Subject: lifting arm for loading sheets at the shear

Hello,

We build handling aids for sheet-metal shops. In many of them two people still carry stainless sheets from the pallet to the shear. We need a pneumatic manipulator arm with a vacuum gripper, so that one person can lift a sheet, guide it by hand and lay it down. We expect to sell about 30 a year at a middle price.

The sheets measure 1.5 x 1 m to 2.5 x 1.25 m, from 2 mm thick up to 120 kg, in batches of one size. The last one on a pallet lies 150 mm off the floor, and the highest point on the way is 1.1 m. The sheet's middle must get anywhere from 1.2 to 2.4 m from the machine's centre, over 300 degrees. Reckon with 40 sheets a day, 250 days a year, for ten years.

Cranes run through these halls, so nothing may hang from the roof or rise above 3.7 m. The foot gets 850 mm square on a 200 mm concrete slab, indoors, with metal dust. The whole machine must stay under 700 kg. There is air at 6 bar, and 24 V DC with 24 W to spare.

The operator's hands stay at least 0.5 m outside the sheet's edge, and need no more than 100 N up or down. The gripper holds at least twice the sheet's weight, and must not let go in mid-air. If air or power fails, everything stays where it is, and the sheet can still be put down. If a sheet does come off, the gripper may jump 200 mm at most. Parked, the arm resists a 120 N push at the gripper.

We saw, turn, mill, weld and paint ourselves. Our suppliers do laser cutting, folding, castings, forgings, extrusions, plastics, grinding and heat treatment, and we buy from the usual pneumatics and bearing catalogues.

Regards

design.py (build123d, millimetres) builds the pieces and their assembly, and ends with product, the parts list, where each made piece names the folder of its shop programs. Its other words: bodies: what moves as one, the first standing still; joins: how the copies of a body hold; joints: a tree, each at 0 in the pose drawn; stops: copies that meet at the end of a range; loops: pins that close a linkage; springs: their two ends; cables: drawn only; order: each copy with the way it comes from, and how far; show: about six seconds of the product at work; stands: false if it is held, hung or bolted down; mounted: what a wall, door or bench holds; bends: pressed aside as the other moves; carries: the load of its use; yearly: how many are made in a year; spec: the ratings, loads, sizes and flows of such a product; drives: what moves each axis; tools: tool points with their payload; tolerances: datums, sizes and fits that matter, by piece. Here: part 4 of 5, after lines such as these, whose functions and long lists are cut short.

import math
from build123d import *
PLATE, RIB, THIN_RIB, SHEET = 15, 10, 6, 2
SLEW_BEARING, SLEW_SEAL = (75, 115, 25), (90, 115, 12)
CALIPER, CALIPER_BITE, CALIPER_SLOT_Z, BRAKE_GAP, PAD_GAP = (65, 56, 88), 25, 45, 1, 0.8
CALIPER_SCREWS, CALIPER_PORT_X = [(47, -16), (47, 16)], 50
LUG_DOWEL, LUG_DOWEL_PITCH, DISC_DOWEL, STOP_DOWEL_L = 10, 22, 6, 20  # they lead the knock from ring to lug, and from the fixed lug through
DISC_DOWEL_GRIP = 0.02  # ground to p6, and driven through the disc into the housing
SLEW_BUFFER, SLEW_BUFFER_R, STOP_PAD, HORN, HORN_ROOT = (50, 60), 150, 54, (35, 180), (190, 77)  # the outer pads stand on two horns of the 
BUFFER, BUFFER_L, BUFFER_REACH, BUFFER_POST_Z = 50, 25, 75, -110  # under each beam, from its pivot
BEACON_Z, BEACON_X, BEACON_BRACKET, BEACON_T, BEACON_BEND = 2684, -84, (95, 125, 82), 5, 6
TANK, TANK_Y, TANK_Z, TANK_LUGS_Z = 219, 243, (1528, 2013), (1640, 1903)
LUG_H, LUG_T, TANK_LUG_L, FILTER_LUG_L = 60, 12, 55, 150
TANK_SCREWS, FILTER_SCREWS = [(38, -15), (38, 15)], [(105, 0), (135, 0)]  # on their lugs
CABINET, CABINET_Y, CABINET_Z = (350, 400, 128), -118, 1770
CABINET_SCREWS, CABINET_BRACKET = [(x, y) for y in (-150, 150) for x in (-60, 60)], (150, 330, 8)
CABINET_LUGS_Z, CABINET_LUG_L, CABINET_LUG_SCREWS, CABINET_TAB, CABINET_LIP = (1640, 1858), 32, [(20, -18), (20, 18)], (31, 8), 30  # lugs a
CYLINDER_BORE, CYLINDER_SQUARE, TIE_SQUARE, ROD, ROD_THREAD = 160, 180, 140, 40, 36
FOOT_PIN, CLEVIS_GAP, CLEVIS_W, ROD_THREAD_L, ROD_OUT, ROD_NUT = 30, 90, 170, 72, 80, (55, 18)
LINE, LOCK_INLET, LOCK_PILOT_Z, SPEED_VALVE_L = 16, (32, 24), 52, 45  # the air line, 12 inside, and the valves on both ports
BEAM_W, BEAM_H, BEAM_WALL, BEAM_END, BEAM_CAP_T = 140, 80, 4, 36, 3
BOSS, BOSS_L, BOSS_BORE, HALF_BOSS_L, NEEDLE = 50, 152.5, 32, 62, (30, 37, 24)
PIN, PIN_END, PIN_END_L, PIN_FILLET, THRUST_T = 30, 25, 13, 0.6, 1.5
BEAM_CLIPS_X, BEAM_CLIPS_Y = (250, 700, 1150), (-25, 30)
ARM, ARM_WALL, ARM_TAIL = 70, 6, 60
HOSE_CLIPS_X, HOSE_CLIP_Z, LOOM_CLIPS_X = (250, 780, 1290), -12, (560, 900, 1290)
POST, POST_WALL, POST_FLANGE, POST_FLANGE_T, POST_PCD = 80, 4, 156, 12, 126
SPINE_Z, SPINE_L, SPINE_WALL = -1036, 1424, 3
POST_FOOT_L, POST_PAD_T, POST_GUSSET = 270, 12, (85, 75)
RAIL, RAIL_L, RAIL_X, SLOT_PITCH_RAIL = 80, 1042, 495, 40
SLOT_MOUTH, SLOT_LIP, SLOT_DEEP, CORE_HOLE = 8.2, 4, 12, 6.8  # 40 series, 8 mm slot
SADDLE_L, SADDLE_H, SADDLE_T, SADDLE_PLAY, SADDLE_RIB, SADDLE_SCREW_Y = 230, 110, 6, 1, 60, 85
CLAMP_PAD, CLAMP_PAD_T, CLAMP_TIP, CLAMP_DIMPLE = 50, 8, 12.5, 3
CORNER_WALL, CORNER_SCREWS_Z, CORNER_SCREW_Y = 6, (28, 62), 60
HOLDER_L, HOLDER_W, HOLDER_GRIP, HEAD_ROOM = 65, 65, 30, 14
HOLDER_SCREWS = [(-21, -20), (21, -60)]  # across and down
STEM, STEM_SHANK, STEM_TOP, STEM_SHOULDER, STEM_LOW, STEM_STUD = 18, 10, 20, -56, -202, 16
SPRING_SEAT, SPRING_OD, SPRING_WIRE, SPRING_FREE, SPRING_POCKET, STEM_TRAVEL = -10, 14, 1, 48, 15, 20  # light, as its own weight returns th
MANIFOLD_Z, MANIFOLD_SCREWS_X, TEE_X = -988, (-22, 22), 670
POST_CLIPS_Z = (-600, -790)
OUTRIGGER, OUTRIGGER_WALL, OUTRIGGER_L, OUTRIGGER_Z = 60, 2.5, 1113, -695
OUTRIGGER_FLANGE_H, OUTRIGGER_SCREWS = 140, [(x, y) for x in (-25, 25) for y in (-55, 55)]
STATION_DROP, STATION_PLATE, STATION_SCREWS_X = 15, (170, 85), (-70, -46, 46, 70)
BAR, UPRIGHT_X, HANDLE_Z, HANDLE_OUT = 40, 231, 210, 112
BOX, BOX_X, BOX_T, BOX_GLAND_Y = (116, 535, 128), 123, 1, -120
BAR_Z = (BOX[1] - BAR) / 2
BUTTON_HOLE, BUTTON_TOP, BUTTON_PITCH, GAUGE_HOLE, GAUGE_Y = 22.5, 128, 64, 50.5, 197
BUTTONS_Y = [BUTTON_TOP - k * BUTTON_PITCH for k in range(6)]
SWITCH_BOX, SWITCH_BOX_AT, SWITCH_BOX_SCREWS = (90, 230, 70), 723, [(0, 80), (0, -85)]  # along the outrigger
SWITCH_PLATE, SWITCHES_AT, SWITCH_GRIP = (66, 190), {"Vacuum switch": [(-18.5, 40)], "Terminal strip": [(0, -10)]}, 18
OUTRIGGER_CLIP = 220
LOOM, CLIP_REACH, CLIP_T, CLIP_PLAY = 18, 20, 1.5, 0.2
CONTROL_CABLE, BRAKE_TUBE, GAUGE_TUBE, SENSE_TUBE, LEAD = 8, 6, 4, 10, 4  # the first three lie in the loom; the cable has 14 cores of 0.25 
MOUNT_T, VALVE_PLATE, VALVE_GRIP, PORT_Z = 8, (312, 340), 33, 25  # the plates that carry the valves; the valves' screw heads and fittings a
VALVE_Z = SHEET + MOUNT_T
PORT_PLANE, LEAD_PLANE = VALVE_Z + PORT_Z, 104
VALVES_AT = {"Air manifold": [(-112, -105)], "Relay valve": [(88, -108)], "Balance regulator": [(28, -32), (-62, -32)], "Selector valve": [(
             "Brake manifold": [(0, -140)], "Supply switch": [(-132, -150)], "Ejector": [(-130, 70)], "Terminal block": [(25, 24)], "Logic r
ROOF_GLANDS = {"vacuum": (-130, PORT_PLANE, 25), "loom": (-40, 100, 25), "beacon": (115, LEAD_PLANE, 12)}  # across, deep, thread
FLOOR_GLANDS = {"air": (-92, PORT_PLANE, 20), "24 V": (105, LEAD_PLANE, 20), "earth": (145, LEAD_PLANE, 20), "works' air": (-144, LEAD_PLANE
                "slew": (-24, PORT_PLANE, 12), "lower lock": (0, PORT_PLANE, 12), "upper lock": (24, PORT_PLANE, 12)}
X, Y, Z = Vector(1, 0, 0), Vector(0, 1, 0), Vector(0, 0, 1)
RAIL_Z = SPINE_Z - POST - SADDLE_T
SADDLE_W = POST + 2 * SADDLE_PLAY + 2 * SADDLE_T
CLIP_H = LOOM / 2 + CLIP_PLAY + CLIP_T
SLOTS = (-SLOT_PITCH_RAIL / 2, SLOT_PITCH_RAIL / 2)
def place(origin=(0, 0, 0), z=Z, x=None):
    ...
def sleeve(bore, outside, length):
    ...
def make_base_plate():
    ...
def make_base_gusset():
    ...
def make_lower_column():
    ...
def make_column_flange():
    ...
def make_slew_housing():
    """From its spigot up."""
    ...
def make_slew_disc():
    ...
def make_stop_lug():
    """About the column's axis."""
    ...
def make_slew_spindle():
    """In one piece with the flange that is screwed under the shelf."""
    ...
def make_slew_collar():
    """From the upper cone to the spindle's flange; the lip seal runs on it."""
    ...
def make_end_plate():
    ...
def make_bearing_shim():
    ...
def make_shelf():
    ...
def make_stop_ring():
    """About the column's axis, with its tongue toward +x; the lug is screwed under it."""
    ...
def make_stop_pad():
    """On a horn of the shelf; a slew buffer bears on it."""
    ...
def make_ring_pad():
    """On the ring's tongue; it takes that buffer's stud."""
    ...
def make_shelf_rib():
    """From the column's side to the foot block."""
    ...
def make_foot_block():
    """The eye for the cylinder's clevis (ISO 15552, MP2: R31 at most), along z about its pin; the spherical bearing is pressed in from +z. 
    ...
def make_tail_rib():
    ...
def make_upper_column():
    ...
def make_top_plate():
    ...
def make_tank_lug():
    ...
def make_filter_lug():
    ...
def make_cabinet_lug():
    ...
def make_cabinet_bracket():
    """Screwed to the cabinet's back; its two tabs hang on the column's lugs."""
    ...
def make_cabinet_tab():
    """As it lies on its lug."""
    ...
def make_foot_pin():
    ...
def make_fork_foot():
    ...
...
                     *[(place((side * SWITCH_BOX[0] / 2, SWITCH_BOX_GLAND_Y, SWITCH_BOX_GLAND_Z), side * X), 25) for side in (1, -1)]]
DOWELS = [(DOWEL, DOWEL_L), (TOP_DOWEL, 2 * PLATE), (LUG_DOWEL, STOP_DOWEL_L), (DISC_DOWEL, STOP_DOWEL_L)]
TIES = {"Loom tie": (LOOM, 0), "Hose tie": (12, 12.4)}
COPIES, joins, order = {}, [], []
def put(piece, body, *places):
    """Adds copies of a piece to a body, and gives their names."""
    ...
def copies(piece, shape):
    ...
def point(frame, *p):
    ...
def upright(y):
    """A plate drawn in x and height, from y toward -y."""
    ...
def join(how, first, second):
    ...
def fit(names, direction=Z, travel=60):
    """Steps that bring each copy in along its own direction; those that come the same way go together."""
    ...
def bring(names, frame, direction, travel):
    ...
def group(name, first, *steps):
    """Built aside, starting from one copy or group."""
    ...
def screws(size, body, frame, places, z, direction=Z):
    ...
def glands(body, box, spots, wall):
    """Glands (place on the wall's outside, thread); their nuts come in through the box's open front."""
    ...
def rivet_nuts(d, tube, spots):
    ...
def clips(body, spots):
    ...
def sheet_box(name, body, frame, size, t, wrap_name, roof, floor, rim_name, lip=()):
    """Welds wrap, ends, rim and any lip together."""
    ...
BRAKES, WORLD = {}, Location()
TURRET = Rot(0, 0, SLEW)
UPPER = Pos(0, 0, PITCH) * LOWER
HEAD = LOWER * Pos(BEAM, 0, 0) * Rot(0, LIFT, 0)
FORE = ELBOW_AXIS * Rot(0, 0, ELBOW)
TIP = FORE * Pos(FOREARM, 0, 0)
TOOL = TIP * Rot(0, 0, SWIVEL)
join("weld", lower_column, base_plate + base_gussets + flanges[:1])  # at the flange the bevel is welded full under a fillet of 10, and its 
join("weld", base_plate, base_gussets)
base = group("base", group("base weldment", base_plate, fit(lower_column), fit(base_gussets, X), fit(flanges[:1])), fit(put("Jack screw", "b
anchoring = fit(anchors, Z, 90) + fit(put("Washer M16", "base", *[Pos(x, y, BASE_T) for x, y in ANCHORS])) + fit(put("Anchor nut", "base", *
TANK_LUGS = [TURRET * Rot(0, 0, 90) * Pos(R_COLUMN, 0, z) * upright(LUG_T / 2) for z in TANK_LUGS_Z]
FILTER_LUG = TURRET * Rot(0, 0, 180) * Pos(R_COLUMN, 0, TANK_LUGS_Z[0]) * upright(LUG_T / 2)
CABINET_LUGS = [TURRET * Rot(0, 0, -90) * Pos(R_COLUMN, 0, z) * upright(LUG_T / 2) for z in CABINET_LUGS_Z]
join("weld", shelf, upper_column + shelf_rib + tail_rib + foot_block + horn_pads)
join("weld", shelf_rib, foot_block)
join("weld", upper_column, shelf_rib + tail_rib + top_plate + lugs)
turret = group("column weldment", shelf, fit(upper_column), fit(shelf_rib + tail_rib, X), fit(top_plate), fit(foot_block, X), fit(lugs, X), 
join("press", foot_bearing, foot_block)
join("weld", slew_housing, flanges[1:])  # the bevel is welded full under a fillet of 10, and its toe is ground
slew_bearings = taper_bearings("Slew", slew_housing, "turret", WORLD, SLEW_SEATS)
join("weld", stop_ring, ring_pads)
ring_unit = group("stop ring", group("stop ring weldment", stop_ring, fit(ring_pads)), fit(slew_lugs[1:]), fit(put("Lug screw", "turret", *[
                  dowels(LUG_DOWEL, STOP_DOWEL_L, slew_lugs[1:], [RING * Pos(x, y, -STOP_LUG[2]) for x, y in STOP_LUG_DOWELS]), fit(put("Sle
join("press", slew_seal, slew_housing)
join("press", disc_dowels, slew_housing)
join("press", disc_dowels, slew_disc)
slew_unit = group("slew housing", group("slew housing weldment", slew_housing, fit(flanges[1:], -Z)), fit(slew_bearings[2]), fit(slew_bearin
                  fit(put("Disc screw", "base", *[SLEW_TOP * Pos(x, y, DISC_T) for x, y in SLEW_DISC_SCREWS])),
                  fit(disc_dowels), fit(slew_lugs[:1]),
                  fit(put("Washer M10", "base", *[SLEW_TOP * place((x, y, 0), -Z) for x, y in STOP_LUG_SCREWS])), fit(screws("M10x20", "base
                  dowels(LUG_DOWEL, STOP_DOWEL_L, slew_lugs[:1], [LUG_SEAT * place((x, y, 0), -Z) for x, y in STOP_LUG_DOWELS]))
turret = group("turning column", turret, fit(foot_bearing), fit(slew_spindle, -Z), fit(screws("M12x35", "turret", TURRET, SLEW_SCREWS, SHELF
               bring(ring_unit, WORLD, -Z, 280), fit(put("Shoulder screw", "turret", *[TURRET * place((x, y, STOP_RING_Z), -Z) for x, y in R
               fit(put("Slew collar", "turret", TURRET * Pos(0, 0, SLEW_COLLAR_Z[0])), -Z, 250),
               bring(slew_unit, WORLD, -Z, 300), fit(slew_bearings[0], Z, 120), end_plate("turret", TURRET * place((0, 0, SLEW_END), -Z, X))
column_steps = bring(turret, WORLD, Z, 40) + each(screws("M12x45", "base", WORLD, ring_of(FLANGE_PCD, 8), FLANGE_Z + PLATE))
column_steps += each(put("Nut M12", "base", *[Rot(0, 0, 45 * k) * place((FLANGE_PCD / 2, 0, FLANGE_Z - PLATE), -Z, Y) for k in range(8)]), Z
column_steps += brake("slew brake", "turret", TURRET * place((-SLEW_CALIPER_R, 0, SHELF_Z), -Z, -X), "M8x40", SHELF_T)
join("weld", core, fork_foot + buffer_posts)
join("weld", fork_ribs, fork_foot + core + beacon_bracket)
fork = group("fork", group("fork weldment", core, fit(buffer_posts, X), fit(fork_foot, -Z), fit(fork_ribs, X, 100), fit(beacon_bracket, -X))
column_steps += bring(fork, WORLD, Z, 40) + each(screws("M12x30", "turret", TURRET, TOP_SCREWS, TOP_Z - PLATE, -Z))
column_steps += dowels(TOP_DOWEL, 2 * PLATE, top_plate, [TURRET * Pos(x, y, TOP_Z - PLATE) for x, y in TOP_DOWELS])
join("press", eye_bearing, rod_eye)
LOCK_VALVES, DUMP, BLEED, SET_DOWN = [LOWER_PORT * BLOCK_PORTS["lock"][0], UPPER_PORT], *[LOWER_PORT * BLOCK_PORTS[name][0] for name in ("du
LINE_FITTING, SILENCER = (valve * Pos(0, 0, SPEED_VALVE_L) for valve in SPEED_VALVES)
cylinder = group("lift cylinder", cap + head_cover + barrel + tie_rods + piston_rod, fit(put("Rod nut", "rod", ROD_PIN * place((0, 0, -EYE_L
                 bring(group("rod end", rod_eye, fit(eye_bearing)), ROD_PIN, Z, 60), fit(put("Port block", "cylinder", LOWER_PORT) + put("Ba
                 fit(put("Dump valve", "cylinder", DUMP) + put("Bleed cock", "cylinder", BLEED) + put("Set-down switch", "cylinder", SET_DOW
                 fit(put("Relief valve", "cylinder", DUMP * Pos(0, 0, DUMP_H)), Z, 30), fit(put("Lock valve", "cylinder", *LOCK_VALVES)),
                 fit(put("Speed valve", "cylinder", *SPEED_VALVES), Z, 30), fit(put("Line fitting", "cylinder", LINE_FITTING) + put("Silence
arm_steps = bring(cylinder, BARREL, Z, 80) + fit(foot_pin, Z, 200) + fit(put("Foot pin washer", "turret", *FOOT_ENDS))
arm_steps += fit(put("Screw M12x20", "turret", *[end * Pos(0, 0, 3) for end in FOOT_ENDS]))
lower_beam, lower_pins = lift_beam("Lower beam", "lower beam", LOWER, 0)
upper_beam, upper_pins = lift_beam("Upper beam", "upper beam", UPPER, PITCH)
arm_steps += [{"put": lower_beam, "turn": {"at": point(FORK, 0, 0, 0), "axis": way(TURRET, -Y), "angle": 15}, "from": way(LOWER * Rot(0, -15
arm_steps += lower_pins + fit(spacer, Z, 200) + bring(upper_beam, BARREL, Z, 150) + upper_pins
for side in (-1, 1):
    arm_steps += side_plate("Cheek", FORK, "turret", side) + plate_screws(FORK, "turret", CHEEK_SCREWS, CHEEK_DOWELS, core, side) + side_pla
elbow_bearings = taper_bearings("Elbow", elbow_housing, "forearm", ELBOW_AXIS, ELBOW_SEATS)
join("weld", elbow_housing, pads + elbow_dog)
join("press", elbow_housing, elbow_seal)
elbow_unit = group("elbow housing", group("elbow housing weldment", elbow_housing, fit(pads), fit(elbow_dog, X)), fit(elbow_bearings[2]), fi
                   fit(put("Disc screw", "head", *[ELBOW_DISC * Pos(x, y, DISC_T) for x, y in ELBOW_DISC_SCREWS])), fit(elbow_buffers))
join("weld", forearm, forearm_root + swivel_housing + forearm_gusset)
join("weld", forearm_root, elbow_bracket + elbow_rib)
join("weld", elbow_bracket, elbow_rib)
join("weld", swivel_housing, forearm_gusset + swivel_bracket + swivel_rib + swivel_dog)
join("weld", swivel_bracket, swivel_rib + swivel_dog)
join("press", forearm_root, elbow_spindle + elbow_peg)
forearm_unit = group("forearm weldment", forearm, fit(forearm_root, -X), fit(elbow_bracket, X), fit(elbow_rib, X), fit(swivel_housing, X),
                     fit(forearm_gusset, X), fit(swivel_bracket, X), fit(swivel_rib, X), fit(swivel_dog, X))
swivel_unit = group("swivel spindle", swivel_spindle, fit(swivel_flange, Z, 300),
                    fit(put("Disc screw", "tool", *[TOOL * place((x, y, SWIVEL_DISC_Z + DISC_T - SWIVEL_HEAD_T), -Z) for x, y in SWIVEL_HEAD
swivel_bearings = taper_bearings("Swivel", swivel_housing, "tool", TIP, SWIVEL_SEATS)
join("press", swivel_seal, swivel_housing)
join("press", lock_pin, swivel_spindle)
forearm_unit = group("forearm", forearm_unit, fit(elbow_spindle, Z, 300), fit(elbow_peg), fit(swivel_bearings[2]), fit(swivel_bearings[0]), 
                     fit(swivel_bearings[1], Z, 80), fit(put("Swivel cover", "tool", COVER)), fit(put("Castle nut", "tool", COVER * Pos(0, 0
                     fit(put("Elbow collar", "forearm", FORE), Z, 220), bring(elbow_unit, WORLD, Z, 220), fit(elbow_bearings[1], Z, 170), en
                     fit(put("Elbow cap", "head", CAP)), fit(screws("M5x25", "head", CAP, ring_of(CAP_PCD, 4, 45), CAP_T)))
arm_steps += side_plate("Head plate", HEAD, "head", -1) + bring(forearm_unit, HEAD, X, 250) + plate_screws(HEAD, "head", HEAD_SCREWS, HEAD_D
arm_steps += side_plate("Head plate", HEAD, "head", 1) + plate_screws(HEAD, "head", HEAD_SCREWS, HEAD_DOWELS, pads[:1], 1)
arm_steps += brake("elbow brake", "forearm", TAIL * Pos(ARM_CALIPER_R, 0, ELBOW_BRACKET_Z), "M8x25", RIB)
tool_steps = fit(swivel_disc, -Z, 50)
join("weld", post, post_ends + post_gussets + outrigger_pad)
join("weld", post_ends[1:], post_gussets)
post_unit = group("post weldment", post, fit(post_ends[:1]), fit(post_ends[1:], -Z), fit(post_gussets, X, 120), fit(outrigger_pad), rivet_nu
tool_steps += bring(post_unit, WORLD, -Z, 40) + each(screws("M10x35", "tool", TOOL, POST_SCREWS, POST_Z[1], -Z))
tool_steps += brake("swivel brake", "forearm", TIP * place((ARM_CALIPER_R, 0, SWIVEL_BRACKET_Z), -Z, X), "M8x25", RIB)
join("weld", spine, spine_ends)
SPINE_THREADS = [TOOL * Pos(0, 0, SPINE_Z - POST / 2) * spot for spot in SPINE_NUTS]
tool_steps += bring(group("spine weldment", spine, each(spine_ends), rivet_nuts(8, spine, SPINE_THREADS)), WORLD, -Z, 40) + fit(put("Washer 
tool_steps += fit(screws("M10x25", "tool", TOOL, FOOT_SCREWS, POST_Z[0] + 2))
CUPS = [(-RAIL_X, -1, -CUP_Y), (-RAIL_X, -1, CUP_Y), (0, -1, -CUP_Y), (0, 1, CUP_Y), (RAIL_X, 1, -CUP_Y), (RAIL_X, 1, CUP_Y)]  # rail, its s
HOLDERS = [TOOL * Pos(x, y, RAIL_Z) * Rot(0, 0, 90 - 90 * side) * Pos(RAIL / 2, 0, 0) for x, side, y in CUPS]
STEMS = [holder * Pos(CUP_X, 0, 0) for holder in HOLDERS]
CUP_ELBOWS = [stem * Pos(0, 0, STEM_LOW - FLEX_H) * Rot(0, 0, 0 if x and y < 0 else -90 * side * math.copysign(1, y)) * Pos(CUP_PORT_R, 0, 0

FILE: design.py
for x in (-RAIL_X, 0, RAIL_X):
    top = TOOL * Pos(x, 0, RAIL_Z)
    rail = put("Rail", "tool", top * place((0, 0, -RAIL / 2), Y, X))
    fixings = SADDLE_SCREWS if x else [(s, side * (POST / 2 + CORNER_SCREW_Y)) for s in SLOTS for side in (1, -1)]
    nuts = put("T-nut", "tool", *[top * Pos(*p) for p in fixings], *[h * place((0, y, z), X, Z) for h, cup in zip(HOLDERS, CUPS) if cup[0] == x for y, z in HOLDER_SCREWS])
    rail_caps = put("Rail cap", "tool", *[top * place((0, side * RAIL_L / 2, -RAIL / 2), side * Y, X) for side in (1, -1)])
    join("press", rail, rail_caps)
    rail_unit = group(rail[0].lower(), rail, bring(nuts, top, Y, RAIL_L), fit(rail_caps, Z, 20))
    if x:
        foot = put("Saddle foot", "tool", top)
        sides = put("Saddle side", "tool", *[top * Pos(0, 0, SADDLE_T) * upright(y) for y in (SADDLE_W / 2, SADDLE_T - SADDLE_W / 2)])
        bridge = put("Saddle bridge", "tool", top * Pos(0, 0, SADDLE_T + SADDLE_H))
        ribs = put("Saddle rib", "tool", *[top * Rot(0, 0, turn) * Pos(SADDLE_W / 2, 0, SADDLE_T) * upright(SADDLE_T / 2) for turn in (90, -90)])
        join("weld", sides, foot + bridge)
        join("weld", foot, ribs)
        joins.extend([side, rib, "weld"] for side, rib in zip(sides, ribs))
        tool_steps += bring(group("saddle " + foot[0][-1], foot, fit(sides, Y), fit(bridge), fit(ribs, X, 100)), TOOL, x / RAIL_X * X, 300)
        tool_steps += bring(put("Clamp pad", "tool", top * Pos(0, 0, SADDLE_T + POST)), TOOL, x / RAIL_X * X, 80)
        tool_steps += fit(put("Clamp knob", "tool", top * Pos(0, 0, SADDLE_T + POST + CLAMP_PAD_T - CLAMP_DIMPLE)))
        tool_steps += bring(rail_unit, WORLD, -Z, 30) + fit(put("Button screw M8x16", "tool", *[top * Pos(*p, SADDLE_T) for p in fixings]))
    else:
        corners = [top * Rot(0, 0, turn) * Pos(0, POST / 2, 0) for turn in (0, 180)]
        tool_steps += fit(put("Corner bracket", "tool", *corners), Y) + fit(put("Screw M8x16", "tool", *[c * place((s, CORNER_WALL, z), Y) for c in corners for s in SLOTS for z in CORNER_SCREWS_Z]), Z, 30)
        tool_steps += bring(rail_unit, WORLD, -Z, 30) + fit(screws("M8x16", "tool", top, fixings, CORNER_WALL), Z, 30)

tool_steps += fit(put("Button screw M8x12", "tool", *SPINE_THREADS[-2:]), Z, 30)
STEM_PARTS = []
for k, (holder, stem, elbow) in enumerate(zip(HOLDERS, STEMS, CUP_ELBOWS), 1):
    body = f"cup {k}"
    block, spring, shaft = put("Cup holder", "tool", holder), put("Stem spring", "tool", stem * Pos(0, 0, STEM_SHOULDER)), put("Cup stem", body, stem)
    washer, face = put("Washer M10", body, stem), elbow * Pos(-CUP_PORT_R, 0, 0)
    bush = put("Stem bush", "tool", stem * Pos(0, 0, SPRING_SEAT))
    join("press", bush, block)
    unit = group(body + " on its stem", block, fit(bush, Z, 20), fit(spring, -Z, 90), fit(shaft, -Z, 120), fit(washer, Z, 30), fit(put("Stem nut", body, stem * Pos(0, 0, 2)), Z, 30),
                 fit(put("Flex joint", body, stem * Pos(0, 0, STEM_LOW)), -Z, 30), fit(put("Suction cup", body, face) + put("Cup lip", body, face), -Z, 30), fit(put("Cup elbow", body, elbow), Z, 15))
    tool_steps += bring(unit, holder, X, 60) + fit(put("Screw M8x40", "tool", *[holder * place((HOLDER_GRIP, y, z), X) for y, z in HOLDER_SCREWS]), Z, 90)
    STEM_PARTS.append((body, stem, block[0], spring[0], shaft[0], washer[0]))

MANIFOLD = TOOL * Pos(0, 0, MANIFOLD_Z) * upright(-POST / 2)
TEES = [TOOL * Rot(0, 0, turn) * Pos(TEE_X, 0, SPINE_Z) for turn in (180, 0)]
tool_steps += fit(put("Vacuum manifold", "tool", MANIFOLD)) + fit(screws("M5x40", "tool", MANIFOLD, [(x, 0) for x in MANIFOLD_SCREWS_X], 32)) + fit(put("Branch tee", "tool", *TEES), Z, 20)

# ---------------------------------------------------------------- outrigger, control frame, button boxes and handles
OUT = TOOL * Pos(0, 0, OUTRIGGER_Z) * upright(-POST / 2 - POST_PAD_T)
STATION = OUT * Pos(0, -STATION_DROP, OUTRIGGER_L + 2 * RIB)
BOXES = [STATION * Pos(x, 0, BAR) for x in (-BOX_X, BOX_X)]
outrigger = put("Outrigger", "tool", OUT * Pos(0, 0, RIB))
outrigger_ends = put("Outrigger flange", "tool", OUT) + put("Station plate", "tool", OUT * Pos(0, 0, OUTRIGGER_L + RIB))
join("weld", outrigger, outrigger_ends)
outrigger_nuts = rivet_nuts(5, outrigger, [OUT * Pos(0, 0, RIB) * spot for spot in OUTRIGGER_NUTS])
tool_steps += bring(group("outrigger weldment", outrigger, fit(outrigger_ends[:1], -Z), fit(outrigger_ends[1:]), outrigger_nuts), OUT, Z, 30) + fit(screws("M8x20", "tool", OUT, OUTRIGGER_SCREWS, RIB), Z, 30)
BARS_Y = (-BAR_Z, 0, BAR_Z)
uprights = put("Upright", "tool", *[STATION * place((side * UPRIGHT_X, 0, BAR / 2), side * Y, side * X) for side in (-1, 1)])
bars = put("Cross bar", "tool", *[STATION * place((0, y, BAR / 2), X, Y) for y in BARS_Y])
nuts = put("T-nut", "tool", *[box * place((0, y, 0), Z, Y) for box in BOXES for y in BARS_Y], *[STATION * place((x, 0, 0), -Z, Y) for x in STATION_SCREWS_X])
frame_steps = bring(bars, STATION, X, 30) + bring(nuts, STATION, X, 2 * UPRIGHT_X) + fit(uprights[1:], X, 30)
frame_steps += fit(put("Screw M8x40", "tool", *[STATION * place((side * (UPRIGHT_X + BAR / 2 - SLOT_DEEP), y, BAR / 2), side * X) for side in (-1, 1) for y in BARS_Y]))
for x in (-UPRIGHT_X, UPRIGHT_X):
    handle = put("Handle end", "tool", *[STATION * Pos(x, 0, BAR) * Rot(0, 0, turn) * Pos(0, HANDLE_Z, 0) for turn in (0, 180)])
    handle += put("Handle tube", "tool", STATION * place((x, HANDLE_SOCKET - 25 - HANDLE_Z, BAR + HANDLE_OUT), Y))
    frame_steps += bring(handle, STATION, Z, 30) + fit(screws("M8x40", "tool", STATION, [(x, -HANDLE_Z), (x, HANDLE_Z)], SLOT_DEEP, -Z))
tool_steps += bring(group("control frame", uprights[:1], frame_steps), OUT, Z, 30) + fit(screws("M8x20", "tool", STATION, [(x, 0) for x in STATION_SCREWS_X], -RIB, -Z), Z, 30)

for k, box in enumerate(BOXES, 1):
    shell = sheet_box(f"box {k} weldment", "tool", box, BOX, BOX_T, "Box wrap", "Box end", "Box end", "Box rim")
    tool_steps += bring(group(f"box {k}", shell, glands("tool", box, [(box * place((0, BOX_GLAND_Y, 0), -Z), 25)], BOX_T)), box, Z, 60)
    tool_steps += fit(put("Button screw M8x12", "tool", *[box * Pos(0, y, BOX_T) for y in BARS_Y]), Z, 150)
    face = box * Pos(0, 0, BOX[2] + SHEET)
    spots = [face * Pos(0, y, 0) for y in BUTTONS_Y]
    kinds = [("Emergency bezel", "Emergency button", "Emergency contacts") if (k - 1, n) == EMERGENCY else
             ("Button bezel", ("Red button", "Green button")[n % 2], "Stop contact" if n == 2 else "Button contact") for n in range(len(spots))]
    panel_steps = [step for (bezel, head, _), spot in zip(kinds, spots[:-1]) for step in fit(put(bezel, "tool", spot) + put(head, "tool", spot), Z, 30)]
    cover = spots[-1] * (Pos(0, 0, 32) * Rot(0, 0, 180), Pos(-61.15, 0, 29))[k - 1]
    panel_steps += bring(put("Button guard", "tool", spots[-1]) + put("Release button", "tool", spots[-1]) + put("Guard cover", "tool", cover), face, Z, 30)
    panel_steps += fit([put(contacts, "tool", spot * Pos(0, 0, -SHEET))[0] for (*_, contacts), spot in zip(kinds, spots)], -Z, 30)
    gauge = face * Pos(0, GAUGE_Y, 0)
    case, dial = put("Panel gauge", "tool", gauge), put("Panel gauge dial", "tool", gauge * Pos(0, 0, 3))
    join("press", case, dial)  # the dial is fixed inside the bought gauge
    panel_steps += fit(case + dial) + fit(put("Gauge ring", "tool", gauge * place((0, 0, -SHEET), -Z)))
    tool_steps += bring(group(f"panel {k}", put("Button panel", "tool", face * Pos(0, 0, -SHEET)), panel_steps), box, Z, 90)
    tool_steps += fit(put("Button screw M5x10", "tool", *[face * Pos(x, y, 0) for x, y in lid_screws(BOX, BOX_T)]), Z, 20)

SWITCHES = OUT * place((0, OUTRIGGER / 2, RIB + SWITCH_BOX_AT), Y, X)
MOUNT = SWITCHES * Pos(0, 0, MOUNT_Z)
switches = group("switch plate", put("Switch plate", "tool", SWITCHES * Pos(0, 0, SWITCH_BOX_WALL)), fit([put(name, "tool", MOUNT * Pos(*spots[0]))[0] for name, spots in SWITCHES_AT.items()]),
                 fit(screws("M5x25", "tool", MOUNT, SWITCH_HOLES, SWITCH_GRIP)))
switch_box = group("switch box", put("Switch box", "tool", SWITCHES), glands("tool", SWITCHES, [(SWITCHES * spot, d) for spot, d in SWITCH_BOX_GLANDS], SWITCH_BOX_WALL), bring(switches, WORLD, Z, 90))
tool_steps += bring(switch_box, WORLD, Z, 30) + fit(screws("M5x20", "tool", MOUNT, SWITCH_BOX_SCREWS, 0), Z, 90)
tool_steps += fit(put("Switch box lid", "tool", SWITCHES * Pos(0, 0, SWITCH_BOX[2]))) + fit(put("Button screw M5x10", "tool", *[SWITCHES * Pos(x, y, SWITCH_BOX[2] + 3) for x, y in SWITCH_BOX_POSTS]), Z, 30)

# ---------------------------------------------------------------- tank, filter, cabinet, beacon and clips
TANK_FOOT = TURRET * Pos(0, TANK_Y, TANK_Z[0])
RISER = TANK_FOOT * Pos(0, 0, TANK_H + TANK_BOSS)
GAUGE = RISER * Pos(0, 0, RISER_H) * Rot(0, 0, NAMEPLATE_AT)
tank = put("Air tank", "turret", TANK_FOOT) + put("Tank nameplate", "turret", TANK_FOOT * Rot(0, 0, NAMEPLATE_AT) * place((TANK / 2 + 10, 0, NAMEPLATE_Z), X, Y))
tank_fittings = put("Tank riser", "turret", RISER) + put("Drain cock", "turret", TANK_FOOT * place((0, 0, -TANK_BOSS), -Z, Y)) + put("Tank plug", "turret", TANK_FOOT * place((TANK / 2 + 14, 0, TANK_PLUG_Z), X))
tank_gauge = put("Tank gauge", "turret", GAUGE) + put("Tank gauge dial", "turret", GAUGE * place((9, 0, 42), X, Y))
joins += [[*tank, "glue"], [*tank_gauge, "press"]]
tank = group("tank", tank, fit(tank_fittings, Z, 30), bring(tank_gauge, WORLD, Z, 30))
service_steps = bring(tank, TURRET, Y, 80) + fit([s for spot in TANK_LUGS for s in screws("M8x20", "turret", spot, TANK_SCREWS, -8, -Z)], Z, 30)
FILTER = FILTER_LUG * Pos(sum(x for x, _ in FILTER_SCREWS) / 2, 0, LUG_T)
service_steps += fit(put("Filter regulator", "turret", FILTER), X, 120) + fit(screws("M8x25", "turret", FILTER_LUG, FILTER_SCREWS, 0, -Z), Z, 30)

CAB = TURRET * Pos(0, 0, CABINET_Z) * upright(CABINET_Y)
W_CAB, H_CAB = CABINET[0] / 2, CABINET[1] / 2
cabinet = sheet_box("cabinet weldment", "turret", CAB, CABINET, SHEET, "Cabinet wrap", "Cabinet roof", "Cabinet floor", "Cabinet rim", put("Cabinet lip", "turret", CAB * Pos(0, H_CAB - CABINET_LIP / 2, -SHEET)))
bracket = put("Cabinet bracket", "turret", CAB * Pos(0, 0, -CABINET_BRACKET[2]))
tabs = put("Cabinet tab", "turret", *[spot * Pos(0, 0, -CABINET_TAB[1]) for spot in CABINET_LUGS])
join("weld", bracket, tabs)
cabinet_glands = [(CAB * place((x, side * H_CAB, z), side * Y), d) for side, some in ((1, ROOF_GLANDS), (-1, FLOOR_GLANDS)) for x, z, d in some.values()] + [(CAB * place((W_CAB, OUTLET_Y, PORT_PLANE), X), 25)]
cabinet_steps = glands("turret", CAB, cabinet_glands, SHEET) + fit(put("Valve plate", "turret", CAB * Pos(0, 0, SHEET)), Z, 150)
cabinet_steps += fit([copy for name, spots in VALVES_AT.items() for copy in put(name, "turret", *[CAB * Pos(x, y, VALVE_Z) for x, y in spots])], Z, 150)
cabinet_steps += fit(screws("M5x40", "turret", CAB, VALVE_HOLES, VALVE_Z + VALVE_GRIP), Z, 150)
cabinet_steps += bring(group("cabinet bracket", bracket, fit(tabs, -X)), CAB, -Z, 30) + fit(screws("M8x20", "turret", CAB, CABINET_SCREWS, VALVE_Z), Z, 160)
service_steps += bring(group("cabinet", cabinet, cabinet_steps), CAB, Z, 40) + fit([s for spot in CABINET_LUGS for s in screws("M8x20", "turret", spot, CABINET_LUG_SCREWS, -CABINET_TAB[1], -Z)], Z, 200)
service_steps += fit(put("Cabinet lid", "turret", CAB * Pos(0, 0, CABINET[2]))) + fit(put("Button screw M5x10", "turret", *[CAB * Pos(x, y, CABINET[2] + SHEET) for x, y in lid_screws(CABINET, SHEET)]), Z, 20)
BEACON_FOOT = TURRET * Pos(BEACON_X, 0, BEACON_Z)
service_steps += fit(put("Beacon base", "turret", BEACON_FOOT) + put("Beacon lens", "turret", BEACON_FOOT)) + fit(put("Gland nut M12", "turret", BEACON_FOOT * place((0, 0, -BEACON_T), -Z)), Z, 20)

BEAM_CLIPS = [[UPPER * place((x, y, BEAM_H / 2), Z, math.copysign(1, y) * Y) for x in BEAM_CLIPS_X] for y in BEAM_CLIPS_Y]
HOSE_CLIPS = [FORE * place((x, ARM / 2, HOSE_CLIP_Z - ARM / 2), Y, Z) for x in HOSE_CLIPS_X]
LOOM_CLIPS = [FORE * place((x, 0, 0), Z, -Y) for x in LOOM_CLIPS_X]
POST_CLIPS = [TOOL * place((-POST / 2, 0, z), -X, -Y) for z in POST_CLIPS_Z]
OUT_CLIP = OUT * place((-CLIP_REACH, OUTRIGGER / 2, RIB + OUTRIGGER_CLIP), Y, X)
service_steps += clips("upper beam", sum(BEAM_CLIPS, [])) + clips("forearm", HOSE_CLIPS + LOOM_CLIPS) + clips("tool", POST_CLIPS + [OUT_CLIP])
FLOOR_ENDS = [place((x, y, 13), X) for x, y in ((580, 290), (580, 250), (560, -270), (560, -305))]  # air, 24 V, drain, earth: they lie loose, and follow as the column slews
floor_ends = [put(name, "base", spot)[0] for name, spot in zip(("Hose coupling", "Supply plug") * 2, FLOOR_ENDS)]

order += [{"put": base}, *anchoring, *column_steps, *arm_steps, *tool_steps, *service_steps, *fit(floor_ends)]


# ================================================================ hoses and leads
def run(d, finish, radius, *stations):
    """A hose through corners (body, point), each rounded as far as radius and its neighbours allow."""
    spots = [Vector(*p) for _, p in stations]
    legs = [b - a for a, b in zip(spots, spots[1:])]
    halves = [0, *(math.tan(math.radians(a.get_angle(b)) / 2) for a, b in zip(legs, legs[1:])), 0]
    through = [(stations[0][0], spots[0], legs[0])]
    for k in range(1, len(spots) - 1):
        into, out = legs[k - 1].normalized(), legs[k].normalized()
        if halves[k] < 0.01:
            through.append((stations[k][0], spots[k], into))
            continue
        r = min(radius, legs[k - 1].length / (halves[k - 1] + halves[k]), legs[k].length / (halves[k] + halves[k + 1]))
        crown = spots[k] + (out - into).normalized() * r * (math.hypot(1, halves[k]) - 1)
        arc = [(spots[k] - into * r * halves[k], into), (crown, into + out), (spots[k] + out * r * halves[k], out)]
        through += [(stations[k][0], *p) for p in (arc if halves[k] > 0.25 else arc[::2])]
    through.append((stations[-1][0], spots[-1], legs[-1]))
    kept = [p for p, after in zip(through, through[1:]) if (p[1] - after[1]).length > 2] + through[-1:]
    return {"d": d, "finish": finish, "through": [[body, [round(v, 2) for v in p], [round(v, 4) for v in w.normalized()]] for body, p, w in kept]}


def on(body, frame, *points):
    return [(body, point(frame, *p)) for p in points]


def clipped(body, spots):
    return [station for spot in spots for station in on(body, spot, (CLIP_REACH, 0, CLIP_H))]


def inside(*points):
    """In the cabinet; a point without depth lies in the plane of the valves' fittings."""
    return on("turret", CAB, *[(*p, PORT_PLANE)[:3] for p in points])


BLUE_TUBE, BLACK_TUBE, CLEAR_HOSE, GREY_LEAD = "#1e90e6 plastic", "black rubber", "#c4b8a0 plastic", "#70747a plastic"
LOOM_X, LOOM_Z = ROOF_GLANDS["loom"][:2]
LOOM_SEATS = {CONTROL_CABLE: (0, -3.5), BRAKE_TUBE: (0, 4.5), GAUGE_TUBE: (5.5, 0)}  # across and up, in the loom's section
TERMINALS_Z = VALVE_Z + UNITS["Terminal block"][0][2]


def mouth(name, port, copy=0):
    """Where a unit's tube or lead leaves it, on the cabinet's back or the switch plate; its way, and its size."""
    x, y, z, out, d = {**UNITS[name][1], **UNITS[name][2]}[port]
    return Vector(*{**VALVES_AT, **SWITCHES_AT}[name][copy], VALVE_Z * (name in VALVES_AT)) + Vector(x, y, z) + 14 * out, out, d


def port(name, which, lead=0):
    """The mouth of a fitting in the cabinet, and the corner that lies so far in front of it."""
    spot, out, _ = mouth(name, which)
    return inside(spot, *[spot + lead * out] * bool(lead))


def terminal(x, row):
    """Row 1 is the upper one."""
    return Vector(x, VALVES_AT["Terminal block"][0][1] + row * TERMINAL_ROW, TERMINALS_Z), Z, None


def through_floor(name, outside):
    x, z, _ = FLOOR_GLANDS[name]
    return inside((x, -H_CAB - outside, z))


def down_to(end, high):
    return inside((end[0].X, end[0].Y, high), end[0])


def arch(start, end, high, *corners):
    """From one unit's front to another's, at that height over the cabinet's back. It has the size of its ports."""
    d = start[2]
    assert end[2] in (d, None)
    return run(d, BLUE_TUBE if end[2] else GREY_LEAD, 4 * d, *down_to(start, high)[::-1], *inside(*[(*p, high)[:3] for p in corners]), *down_to(end, high))

def from_loom(d, end, *corners):
    """From the loom's end in its gland; the last corner gives the height."""
    x, z = LOOM_X + LOOM_SEATS[d][0], LOOM_Z + LOOM_SEATS[d][1]
    assert end[2] in (d, None)
    return run(d, BLUE_TUBE if end[2] else GREY_LEAD, 4 * d, *inside((x, H_CAB + 12, z), (x, 160, z), *corners), *down_to(end, corners[-1][2] if corners else z))


def nearest(cable, spot):
    """The hose's station that lies nearest to a point: body, place and direction."""
    return min(cable["through"], key=lambda station: math.dist(station[1], spot))


cabinet_lines = [
    # lift
    arch(mouth("Air manifold", "lift"), mouth("Relay valve", "1"), 108),
    arch(mouth("Air manifold", "empty"), mouth("Balance regulator", "1"), 100),
    arch(mouth("Air manifold", "loaded"), mouth("Balance regulator", "1", 1), 88),
    arch(mouth("Balance regulator", "2"), mouth("Selector valve", "3"), 88),
    arch(mouth("Balance regulator", "2", 1), mouth("Selector valve", "1"), 88),
    arch(mouth("Selector valve", "2"), mouth("Ramp reservoir", "1"), 96),
    arch(mouth("Ramp reservoir", "2"), mouth("Relay valve", "12"), 86),
    from_loom(GAUGE_TUBE, mouth("Relay valve", "gauge"), (56, 0, 116)),
    # brakes, lock valves and vacuum
    arch(mouth("Air manifold", "brakes"), mouth("Run valve", "1"), 86),
    arch(mouth("Run valve", "2"), mouth("Brake manifold", "in"), 120),
    from_loom(BRAKE_TUBE, mouth("Brake manifold", "loom"), (-18, 0, 121)),
    arch(mouth("Air manifold", "vacuum"), mouth("Ejector", "1"), 100),
    # leads
    from_loom(CONTROL_CABLE, terminal(LOOM_X, 1)),
    arch(mouth("Logic relay", "inputs"), terminal(-65, 1), 100),
    arch(mouth("Logic relay", "outputs"), terminal(-15, -1), 96),
    arch(mouth("Battery unit", "in"), terminal(55, 1), 112),
    arch(mouth("Battery unit", "out"), terminal(85, 1), 112),
    arch(mouth("Ejector", "coils and switch"), terminal(-85, 1), 90),
    arch(mouth("Run valve", "coil"), terminal(-95, -1), 82),
    arch(mouth("Supply switch", "contact"), terminal(-85, -1), 110),
    arch(mouth("Selector valve", "loaded"), terminal(-35, -1), 110),
    arch(mouth("Selector valve", "empty"), terminal(15, -1), 110),
]
box_lines = []
BOX_SEATS = [(-1, 1), (1, 1), (-1, 0), (1, 0), (0, 0), (-1, -1), (0, 1), (1, -1)]  # in the gland, where the cable's sheath ends: six buttons, the gauge, the emergency stop's second contact
for k, box in enumerate(BOXES):
    back = BOX[2] - CONTACTS_L
    starts = [(3, GREY_LEAD, 0, y, back, high) for y, high in zip(BUTTONS_Y, (32, 38, 44, 50, 62, 32))] + [(GAUGE_TUBE, BLUE_TUBE, 0, GAUGE_Y, BOX[2] + SHEET - 42, 26)]
    starts += [(3, GREY_LEAD, 7, BUTTONS_Y[EMERGENCY[1]], back, 62)] * (k == EMERGENCY[0])
    for (d, finish, x, y, z, high), (i, j) in zip(starts, BOX_SEATS):
        seat, drop = (4.2 * i, BOX_GLAND_Y + 4.2 * j), 30 * (abs(y - BOX_GLAND_Y) < 30)
        box_lines.append(run(d, finish, 4 * d, *on("tool", box, (x, y, z), (x, y, high), (*seat, high - drop), (*seat, -14))))
SIDE_GLAND, END_GLAND = (size / 2 + 14 for size in SWITCH_BOX[:2])  # where sleeves and loom end
GLAND_Z, (STRIP_L, STRIP_H), STRIP_Y = SWITCH_BOX_GLAND_Z - MOUNT_Z, UNITS["Terminal strip"][0][1:], SWITCHES_AT["Terminal strip"][0][1]
CABLE_Z, TUBE_Z, OVER = GLAND_Z - 2.5, GLAND_Z + 4.5, 55
gauge_port, contact = mouth("Vacuum switch", "gauge")[0], mouth("Vacuum switch", "contact")[0]
box_lines += [
    run(CONTROL_CABLE, GREY_LEAD, 30, *on("tool", MOUNT, (SWITCH_BOX_LOOM_X, END_GLAND, CABLE_Z), (SWITCH_BOX_LOOM_X, STRIP_Y + STRIP_L / 2, CABLE_Z))),
    *[run(CONTROL_CABLE, GREY_LEAD, 25, *on("tool", MOUNT, (side * 10, STRIP_Y - STRIP_L / 2, CABLE_Z), (side * 10, SWITCH_BOX_GLAND_Y, CABLE_Z), (side * SIDE_GLAND, SWITCH_BOX_GLAND_Y, CABLE_Z))) for side in (1, -1)],
    run(LEAD, GREY_LEAD, 16, *on("tool", MOUNT, contact, (contact.X, contact.Y, OVER), (-7.5, STRIP_Y + 6, OVER), (-7.5, STRIP_Y + 6, STRIP_H))),
    run(GAUGE_TUBE, BLUE_TUBE, 16, *on("tool", MOUNT, gauge_port, (gauge_port.X, gauge_port.Y, OVER), (-14, -18, OVER), (-8, SWITCH_BOX_GLAND_Y, TUBE_Z + 6), (-30, SWITCH_BOX_GLAND_Y, TUBE_Z), (-SIDE_GLAND, SWITCH_BOX_GLAND_Y, TUBE_Z))),
    run(GAUGE_TUBE, BLUE_TUBE, 16, *on("tool", MOUNT, (SWITCH_BOX_LOOM_X, END_GLAND, TUBE_Z), (SWITCH_BOX_LOOM_X, 60, TUBE_Z), (8, 15, 38), (8, SWITCH_BOX_GLAND_Y, 38), (32, SWITCH_BOX_GLAND_Y, TUBE_Z), (SIDE_GLAND, SWITCH_BOX_GLAND_Y, TUBE_Z))),
]


def to_cup(k):
    return on(f"cup {k + 1}", CUP_ELBOWS[k], (95, 0, 12), (22, 0, 12))


FRONT_DROP = [(TEE_X, -22, 12), (TEE_X, -90, 12), (780, -230, -110), (785, -320, -290)]
REAR_DROP = [(TEE_X, 22, 12), (TEE_X, 110, 12), (640, 110, -170), (585, 90, -335)]
cup_tubes = [  # the two branches are 12 mm tube in a 16 mm sleeve
    *[run(16, BLACK_TUBE, 250, *on("tool", TOOL, *[(side * x, y, SPINE_Z + z) for x, y, z in ((46, -60, MANIFOLD_Z - SPINE_Z), (130, -60, MANIFOLD_Z - SPINE_Z), (300, -25, 10), (450, 36, 58), (540, 36, 58), (610, 0, 12), (TEE_X - 22, 0, 12))])) for side in (1, -1)],
    *[run(8, BLUE_TUBE, 120, *on("tool", TOOL, *[(side * x, y, SPINE_Z + z) for x, y, z in route]), *to_cup(k))
      for route, cups in ((FRONT_DROP, (0, 4)), (REAR_DROP, (1, 5))) for side, k in zip((-1, 1), cups)],
    run(8, BLUE_TUBE, 130, *on("tool", TOOL, (4, -60, MANIFOLD_Z + 22), (4, -60, -880), (-70, -230, -860), (-135, -250, -1060), (-95, -160, -1290)), *to_cup(2)),
    run(8, BLUE_TUBE, 100, *on("tool", TOOL, (22, -60, MANIFOLD_Z + 22), (22, -60, -925), (85, -22, -940), (165, -18, -1015), (190, 110, -1030), (100, 110, -1370)), *to_cup(3)),
]
ELBOW_BRAKE_PORT, SWIVEL_BRAKE_PORT, SLEW_BRAKE_PORT = (on(name + " caliper", BRAKES[name][1], *[(CALIPER_PORT_X, CALIPER[1] / 2 + y, CALIPER_PORT_Z) for y in (55, 14)]) for name in ("elbow brake", "swivel brake", "slew brake"))
LOWER_PILOT, UPPER_PILOT = (on("cylinder", valve, (-170, 0, LOCK_PILOT_Z), (-LOCK_INLET[0], 0, LOCK_PILOT_Z)) for valve in LOCK_VALVES)

# Air, 6 bar from the works: floor coupling > shut-off valve and filter-regulator > non-return valve > tank, which its cock empties > distributor in the cabinet.
#   Lift: the empty (3.2 bar) or the loaded regulator (5.1 bar for 120 kg) > selector valve > ramp reservoir > relay valve > speed valve > lock valve > port block > cylinder.
#     The upper port breathes through a lock valve, a speed valve and the silencer. Both speed valves shut at 0.5 m/s of the tool (13 Nl/s at least), and then let it creep at 75 mm/s.
#   Port block, behind the lock valve and with no tube: the set-down switch, the dump valve under its relief valve, and the bleed cock. With neither air nor current,
#     the cock lowers arm and sheet at 72 mm/s; locked open, it keeps the cylinder empty for service.
#   Vacuum: ejector with check valve and filter > clear hose > manifold > six cups; manifold > blue tube > vacuum switch > left gauge. The right gauge reads the relay valve's outlet.
#   Brakes: tank > run valve > brake manifold > three calipers and both lock valves, which all shut by springs. So "go" frees the arm from the tank, whatever the works' air does.
# 24 V, 1 A from a supply outside: plug > 2 A fuse > battery unit, which draws 1 A at most and is good for an hour > terminal block; 24 W with all that can be on at once. An earth lead bonds the cabinet and the column.
#   A box has, from the top: empty, loaded, stop, go, grip (left) or the latching emergency stop (right) and, under the guard, release. Each contact has a pair of the box's cable;
#     the terminal strip joins both boxes and the vacuum switch to the loom's cable. Empty, stop and release lie in series, loaded and go in parallel.
#   The logic relay's 12 inputs: empty, loaded, stop, go, grip, release, emergency stop, vacuum switch (60%), the ejector's switch (15%), set-down switch, supply switch, the battery unit's mains contact.
#     Its outputs, each by the lead of its own plug: run valve, the selector's two coils, the ejector's grip coil, dump valve, beacon. The selector and the ejector keep their state without current.
#   Wired past the relay: the emergency stop's second contact lies in the run valve's lead, and the ejector's release coil is fed through both guarded buttons and the set-down switch.
#     A broken wire is "stop", "no vacuum" or "not set down"; a set-down switch that stays shut at the loaded pressure bars the next lift.
#   run = no stop, and "go" held or (run and works' air and mains and (vacuum or empty)). A stop of 20 ms ends it, and only "go" starts again.
#     If air, mains or vacuum fail under load, the arm locks with its pressure unchanged; the cups hold down to 11%, and the sheet is put down with "go" held in.
#   loaded = its button and vacuum.  empty = both boxes' buttons, held with both hands until the set-down switch shuts. A hanging sheet keeps it open:
#     then letting go, or 3 s, brings back "loaded" and locks the arm. One empty button alone does nothing.
#   Sheet lost (loaded, and both vacuum switches open): the arm locks, the dump valve lets the cylinder down to the empty pressure in 0.3 s, and the selector goes to "empty".
#     The tool then rises about 150 mm, at 0.5 m/s; the rod has no brake.
#   The beacon flashes and sounds on grip without vacuum, and on a loss of air or mains; it is dark and silent when idle, and is tried at each "go" after a stop.
# The loom holds the cable, the gauge's tube and, as far as the swivel, the brakes' tube with a tee for the elbow; each box's sleeve holds a cable and a gauge's tube.
AIR_ROUTE, DRAIN_ROUTE = [(370, 280, 65), (225, 260, 230), (230, 240, 640), (113, 231, 964), (100, 230, 1000)], [(390, -275, 45), (215, -260, 75), (130, -150, 300), (215, -20, 560), (140, 170, 1000)]
PAIR = TIES["Hose tie"][1]  # a lead is tied beside each of these two hoses
floor_hoses = [
    run(12, BLUE_TUBE, 400, *on("base", FLOOR_ENDS[0], (0, 0, 0), (0, 0, -70)), *on("base", WORLD, *AIR_ROUTE), *on("turret", TURRET, (-255, 10, 1350), (-285, 40, 1560)), *on("turret", FILTER, (95, 0, 40), (44, 0, 40))),
    run(12, BLACK_TUBE, 400, *on("base", FLOOR_ENDS[1], (0, 0, 0), (0, 0, -70)), *on("base", Pos(0, -PAIR, 0), *AIR_ROUTE),
        *on("turret", TURRET, (-205, -120, 1330), (-60, -225, 1400)), *through_floor("24 V", 120), *through_floor("24 V", 30), *down_to(terminal(105, -1), LEAD_PLANE)),
    run(12, "#9a9a94 plastic", 400, *on("base", FLOOR_ENDS[2], (0, 0, 0), (0, 0, -70)), *on("base", WORLD, *DRAIN_ROUTE), *on("turret", FILTER, (0, -330, 36), (0, -164, 36))),
    run(12, BLACK_TUBE, 400, *on("base", FLOOR_ENDS[3], (0, 0, 0), (0, 0, -70)), *on("base", Pos(0, -PAIR, 0), *DRAIN_ROUTE[:2]), *on("base", WORLD, (100, -165, 260), (175, -25, 600), (115, 190, 1000)),
        *on("turret", TURRET, (-260, -90, 1270), (-50, -275, 1350)), *through_floor("earth", 140), *through_floor("earth", 30), *down_to(terminal(145, -1), LEAD_PLANE)),
]
cables = [
    *floor_hoses,
    run(12, "#9a9a94 plastic", 80, *on("turret", FILTER, (-44, 0, 40), (-90, 0, 40)), *on("turret", TURRET, (-100, 55, 2000)), *on("turret", RISER, (-89, -45, RISER_IN), (-28.6, -14.3, RISER_IN))),
    run(12, BLACK_TUBE, 80, *on("turret", RISER, (0, -32, RISER_OUT), (0, -75, RISER_OUT)), *on("turret", TURRET, (-175, 140, 2060), (-270, 20, 1800), (-215, -200, 1460)), *through_floor("air", 110), *port("Air manifold", "in")),
    run(GAUGE_TUBE, BLUE_TUBE, 20, *on("turret", FILTER * place(FILTER_TAP, -X), (0, 0, 14), (0, 0, 40)), *on("turret", TURRET, (-120, 24, 1520)), *through_floor("works' air", 55),
        *down_to(mouth("Supply switch", "1"), LEAD_PLANE)),
    run(LINE, BLACK_TUBE, 70, *port("Relay valve", "2", 140), *on("cylinder", LINE_FITTING, (0, 0, 90), (0, 0, 22))),
    *[run(LEAD, GREY_LEAD, 30, *down_to(terminal(FLOOR_GLANDS[name][0], -1), LEAD_PLANE)[::-1], *through_floor(name, 60), *on("cylinder", unit, (0, 0, 90), (0, 0, 14)))
      for name, unit in (("set-down", SET_DOWN * SET_DOWN_PLUG), ("dump", DUMP * DUMP_PLUG))],
    run(BRAKE_TUBE, BLACK_TUBE, 50, *port("Brake manifold", "lower lock", 150), *LOWER_PILOT),
    run(BRAKE_TUBE, BLACK_TUBE, 50, *port("Brake manifold", "upper lock", 105), *on("turret", TURRET, (225, -190, 1500)), *UPPER_PILOT),
    run(BRAKE_TUBE, BLACK_TUBE, 50, *port("Brake manifold", "slew", 130), *on("turret", TURRET, (-200, -50, 1220), (-235, 90, 1150)), *SLEW_BRAKE_PORT),
    run(6, BLACK_TUBE, 40, *down_to(terminal(ROOF_GLANDS["beacon"][0], 1), LEAD_PLANE)[::-1], *inside((ROOF_GLANDS["beacon"][0], 260, LEAD_PLANE)),
        *on("turret", TURRET, (-45, -128, 2150), (-60, -120, 2450), (-95, -120, 2600), (-70, -80, 2660), (BEACON_X, 0, 2620), (BEACON_X, 0, BEACON_Z - 20))),
    clear_hose := run(LOOM, CLEAR_HOSE, 160, *port("Ejector", "vacuum", 120), *on("turret", TURRET, (-130, -150, 2450), (20, -125, 2640)), *on("upper beam", UPPER, (130, 50, BEAM_H / 2 + CLIP_H)), *clipped("upper beam", BEAM_CLIPS[1]),
        *on("upper beam", UPPER, (1230, 50, BEAM_H / 2 + CLIP_H)), *on("head", HEAD, (45, 35, 285), (150, -105, 215), (130, -160, 20)), *on("forearm", FORE, (140, 45, 55), (185, 58, -27), (228, ARM / 2 + CLIP_H, -27)), *clipped("forearm", HOSE_CLIPS),
        *on("forearm", TIP, (-70, ARM / 2 + CLIP_H, -27), (20, 80, -32), (185, 35, -45), (140, -120, -160), (125, -135, -300)), *on("tool", TOOL, (-110, 10, -400), (-POST / 2 - CLIP_H, -20, -510)), *clipped("tool", POST_CLIPS),
        *on("tool", TOOL, (-POST / 2 - CLIP_H, -20, -815), (-54, -54, -870), (-22, -57, -925), (-22, -57, MANIFOLD_Z + 22))),
    loom := run(LOOM, BLACK_TUBE, 200, *inside((LOOM_X, H_CAB + 14, LOOM_Z), (LOOM_X, 320, LOOM_Z)), *on("turret", TURRET, (-30, -190, 2450), (70, -150, 2620)), *on("upper beam", UPPER, (160, -45, BEAM_H / 2 + CLIP_H)),
        *clipped("upper beam", BEAM_CLIPS[0]), *on("upper beam", UPPER, (1230, -45, BEAM_H / 2 + CLIP_H)), *on("head", HEAD, (60, -50, 300), (180, -175, 170)), *on("forearm", FORE, (360, -20, CLIP_H)),
        *clipped("forearm", LOOM_CLIPS), *on("forearm", TIP, (-75, -20, CLIP_H), (10, -90, 0), (80, -175, -150), (85, -180, -330)),
        *on("tool", TOOL, (-150, -30, -440), (25, -75, -470), (0, -135, OUTRIGGER_Z + OUTRIGGER / 2 + CLIP_H)), *clipped("tool", [OUT_CLIP]),
        *on("tool", SWITCHES, (0, 330, CLIP_H), (SWITCH_BOX_LOOM_X, 200, SWITCH_BOX_GLAND_Z), (SWITCH_BOX_LOOM_X, END_GLAND, SWITCH_BOX_GLAND_Z))),
    *[run(16, BLACK_TUBE, 110, *on("tool", SWITCHES, (side * SIDE_GLAND, SWITCH_BOX_GLAND_Y, SWITCH_BOX_GLAND_Z), (side * 170, SWITCH_BOX_GLAND_Y, SWITCH_BOX_GLAND_Z)),
          *on("tool", box, (side * 20, BOX_GLAND_Y, -350), (0, BOX_GLAND_Y, -120), (0, BOX_GLAND_Y, -14))) for side, box in zip((-1, 1), BOXES)],
    run(BRAKE_TUBE, BLACK_TUBE, 200, *on("forearm", FORE, (LOOM_CLIPS_X[0] - 15, -CLIP_REACH, CLIP_H), (175, -70, 15), (175, -70, -340), (-285, -60, -340), (-265, -110, 60)), *ELBOW_BRAKE_PORT),
    run(BRAKE_TUBE, BLACK_TUBE, 60, *on("forearm", FORE, (LOOM_CLIPS_X[-1] + 15, -CLIP_REACH, CLIP_H)), *on("forearm", TIP, (-20, -125, 25), (165, -150, -200)), *SWIVEL_BRAKE_PORT),
    run(SENSE_TUBE, BLUE_TUBE, 60, *on("tool", MANIFOLD, (0, 0, 42), (0, 0, 88)), *on("tool", TOOL, (-80, -85, -890), (-75, 5, -840), (-46, 20, -760), (-46, 20, -385), (-60, -165, -440), (-20, -370, OUTRIGGER_Z + 50)),
        *on("tool", SWITCHES, (SENSE_X, 220, MOUNT_Z + SENSE_Z)), *on("tool", MOUNT, mouth("Vacuum switch", "1")[0])),
    *cup_tubes, *cabinet_lines, *box_lines,
]


def cable_tie(name, hoses, spot):
    """Round one hose or two, where they come nearest to a point."""
    body, first, along = nearest(hoses[0], spot)
    middle = (Vector(*first) + Vector(*nearest(hoses[-1], first)[1])) / 2
    across = -Y if len(hoses) > 1 else Z.cross(Vector(*along))
    return put(name, body, place(middle, along, across - Vector(*along) * across.dot(Vector(*along))))


ties = [cable_tie("Loom tie", [loom], point(TOOL, *spot)) for spot in ((10, -85, -510), (0, -150, -650))]
ties += [cable_tie("Loom tie", [hose], point(TOOL, side * 320, -20, SPINE_Z + 15)) for side, hose in zip((1, -1), cup_tubes)]
ties += [cable_tie("Hose tie", pair, spot) for pair, spot in ((floor_hoses[:2], (330, 275, 110)), (floor_hoses[:2], (228, 250, 520)), (floor_hoses[2:], (350, -272, 52)), (floor_hoses[:2], AIR_ROUTE[3]))]
order += [{"put": tie, "in_place": "tied"} for tie in ties]

# ================================================================ assembly
if __name__ == "__main__":
    assembly = Compound(children=[
        *copies("Base plate", make_base_plate()),  # Base plate
        *copies("Lower column", make_lower_column()),  # Lower column
        *copies("Base gusset", make_base_gusset()),  # Base gusset
        *copies("Column flange", make_column_flange()),  # Column flange
        *copies("Jack screw", make_jack_screw()),  # Jack screw
        *copies("Anchor stud", make_anchor()),  # Anchor stud
        *copies("Washer M16", sleeve(17, 30, 3)),  # Washer M16
        *copies("Anchor nut", make_nut(16, 24, 14.8)),  # Anchor nut
        *copies("Shelf", make_shelf()),  # Shelf
        *copies("Slew spindle", make_slew_spindle()),  # Slew spindle
        *copies("Upper column", make_upper_column()),  # Upper column
        *copies("Shelf rib", make_shelf_rib()),  # Shelf rib
        *copies("Tail rib", make_tail_rib()),  # Tail rib
        *copies("Top plate", make_top_plate()),  # Top plate
        *copies("Foot block", make_foot_block()),  # Foot block
        *copies("Tank lug", make_tank_lug()),  # Tank lug
        *copies("Filter lug", make_filter_lug()),  # Filter lug
        *copies("Cabinet lug", make_cabinet_lug()),  # Cabinet lug
        *copies("Spherical bearing", make_spherical_bearing()),  # Spherical bearing
        *copies("Cabinet bracket", make_cabinet_bracket()),  # Cabinet bracket
        *copies("Cabinet tab", make_cabinet_tab()),  # Cabinet tab
        *copies("Slew housing", make_slew_housing()),  # Slew housing
        *copies("Slew bearing cup", make_bearing_cup(SLEW_BEARING)),  # Slew bearing cup
        *copies("Slew bearing cone", make_bearing_cone(SLEW_BEARING)),  # Slew bearing cone
        *copies("Slew seal", make_lip_seal(SLEW_SEAL)),  # Slew seal
        *copies("Slew disc", make_slew_disc()),  # Slew disc
        *copies("Stop lug", make_stop_lug()),  # Stop lug
        *copies("Slew collar", make_slew_collar()),  # Slew collar
        *copies("Stop ring", make_stop_ring()),  # Stop ring
        *copies("Stop pad", make_stop_pad()),  # Stop pad
        *copies("Ring pad", make_ring_pad()),  # Ring pad
        *copies("Slew buffer", make_buffer(*SLEW_BUFFER, 10)),  # Slew buffer
        *copies("Shoulder screw", make_shoulder_screw()),  # Shoulder screw
        *copies("Lug screw", make_sunk_screw(10)),  # Lug screw
        *copies("Disc screw", make_sunk_screw(6)),  # Disc screw
        *copies("Washer M10", sleeve(10.5, 20, 2)),  # Washer M10
        *copies("Screw M10x25", make_cap_screw(10, 25)),  # Screw M10x25
        *copies("Screw M10x20", make_cap_screw(10, 20)),  # Screw M10x20
        *copies("Grease nipple", make_grease_nipple()),  # Grease nipple
        *copies("Bearing shim", make_bearing_shim()),  # Bearing shim
        *copies("End plate", make_end_plate()),  # End plate
        *copies("Screw M12x45", make_cap_screw(12, 45)),  # Screw M12x45
        *copies("Nut M12", make_nut(12, 18, 10.8)),  # Nut M12
        *copies("Brake carrier", make_brake_carrier()),  # Brake carrier
        *copies("Brake caliper", make_caliper()),  # Brake caliper
        *copies("Brake piston", make_brake_piston()),  # Brake piston
        *copies("Screw M8x40", make_cap_screw(8, 40)),  # Screw M8x40
        *copies("Fork foot", make_fork_foot()),  # Fork foot
        *copies("Fork core", make_fork_core()),  # Fork core
        *copies("Fork rib", make_fork_rib()),  # Fork rib
        *copies("Beacon bracket", make_beacon_bracket()),  # Beacon bracket
        *copies("Screw M12x30", make_cap_screw(12, 30)),  # Screw M12x30
        *copies("Buffer post", make_buffer_post()),  # Buffer post
        *copies("Buffer", make_buffer(BUFFER, BUFFER_L, 10)),  # Buffer
        *copies("Cheek spacer", make_cheek_spacer()),  # Cheek spacer
        *copies("Cylinder cap", make_cylinder_cap()),  # Cylinder cap
        *copies("Cylinder head", make_cylinder_head()),  # Cylinder head
        *copies("Cylinder barrel", make_cylinder_barrel()),  # Cylinder barrel
        *copies("Cylinder tie rod", make_tie_rod()),  # Cylinder tie rod
        *copies("Piston rod", make_piston_rod()),  # Piston rod
        *copies("Rod eye", make_rod_eye()),  # Rod eye
        *copies("Needle bearing", make_needle_bearing()),  # Needle bearing
        *copies("Rod nut", make_nut(ROD_THREAD, *ROD_NUT)),  # Rod nut
        *copies("Lock valve", make_lock_valve()),  # Lock valve
        *copies("Port block", make_port_block()),  # Port block
        *copies("Banjo bolt", make_banjo_bolt()),  # Banjo bolt
        *copies("Dump valve", make_dump_valve()),  # Dump valve
        *copies("Relief valve", make_relief_valve()),  # Relief valve
        *copies("Set-down switch", make_set_down_switch()),  # Set-down switch
        *copies("Bleed cock", make_drain_cock()),  # Bleed cock
        *copies("Speed valve", make_speed_valve()),  # Speed valve
        *copies("Line fitting", make_line_fitting()),  # Line fitting
        *copies("Silencer", make_silencer()),  # Silencer
        *copies("Foot pin", make_foot_pin()),  # Foot pin
        *copies("Foot pin washer", sleeve(13, 37, 3)),  # Foot pin washer
        *copies("Screw M12x20", make_cap_screw(12, 20)),  # Screw M12x20
        *copies("Lower beam", make_lower_beam()),  # Lower beam
        *copies("Pivot boss", make_pivot_boss()),  # Pivot boss
        *copies("Half boss", make_half_boss()),  # Half boss
        *copies("Beam cap", make_beam_cap()),  # Beam cap
        *copies("Pivot pin", make_pivot_pin()),  # Pivot pin
        *copies("Thrust washer", sleeve(PIN + 0.2, BOSS, THRUST_T)),  # Thrust washer
        *copies("Upper beam", make_upper_beam()),  # Upper beam
        *copies("Rivet nut M5", make_rivet_nut(5)),  # Rivet nut M5
        *copies("Cheek", make_cheek()),  # Cheek
        *copies("Screw M8x25", make_cap_screw(8, 25)),  # Screw M8x25
        *copies("Pivot flange", make_pivot_flange()),  # Pivot flange
        *copies("Screw M12x35", make_cap_screw(12, 35)),  # Screw M12x35

        *copies("Dowel 16x30", make_dowel(*DOWELS[0])),  # Dowel 16x30
        *copies("Dowel 10x30", make_dowel(*DOWELS[1])),  # Dowel 10x30
        *copies("Dowel 10x20", make_dowel(*DOWELS[2])),  # Dowel 10x20
        *copies("Dowel 6x20", make_dowel(DISC_DOWEL + DISC_DOWEL_GRIP, STOP_DOWEL_L)),  # Dowel 6x20
        *copies("Screw M16x35", make_cap_screw(16, 35)),  # Screw M16x35
        *copies("Link", make_link()),  # Link
        *copies("Head plate", make_head_plate()),  # Head plate
        *copies("Elbow housing", make_elbow_housing()),  # Elbow housing
        *copies("Head pad", make_head_pad()),  # Head pad
        *copies("Forearm root", make_forearm_root()),  # Forearm root
        *copies("Forearm", make_forearm()),  # Forearm
        *copies("Elbow spindle", make_elbow_spindle()),  # Elbow spindle
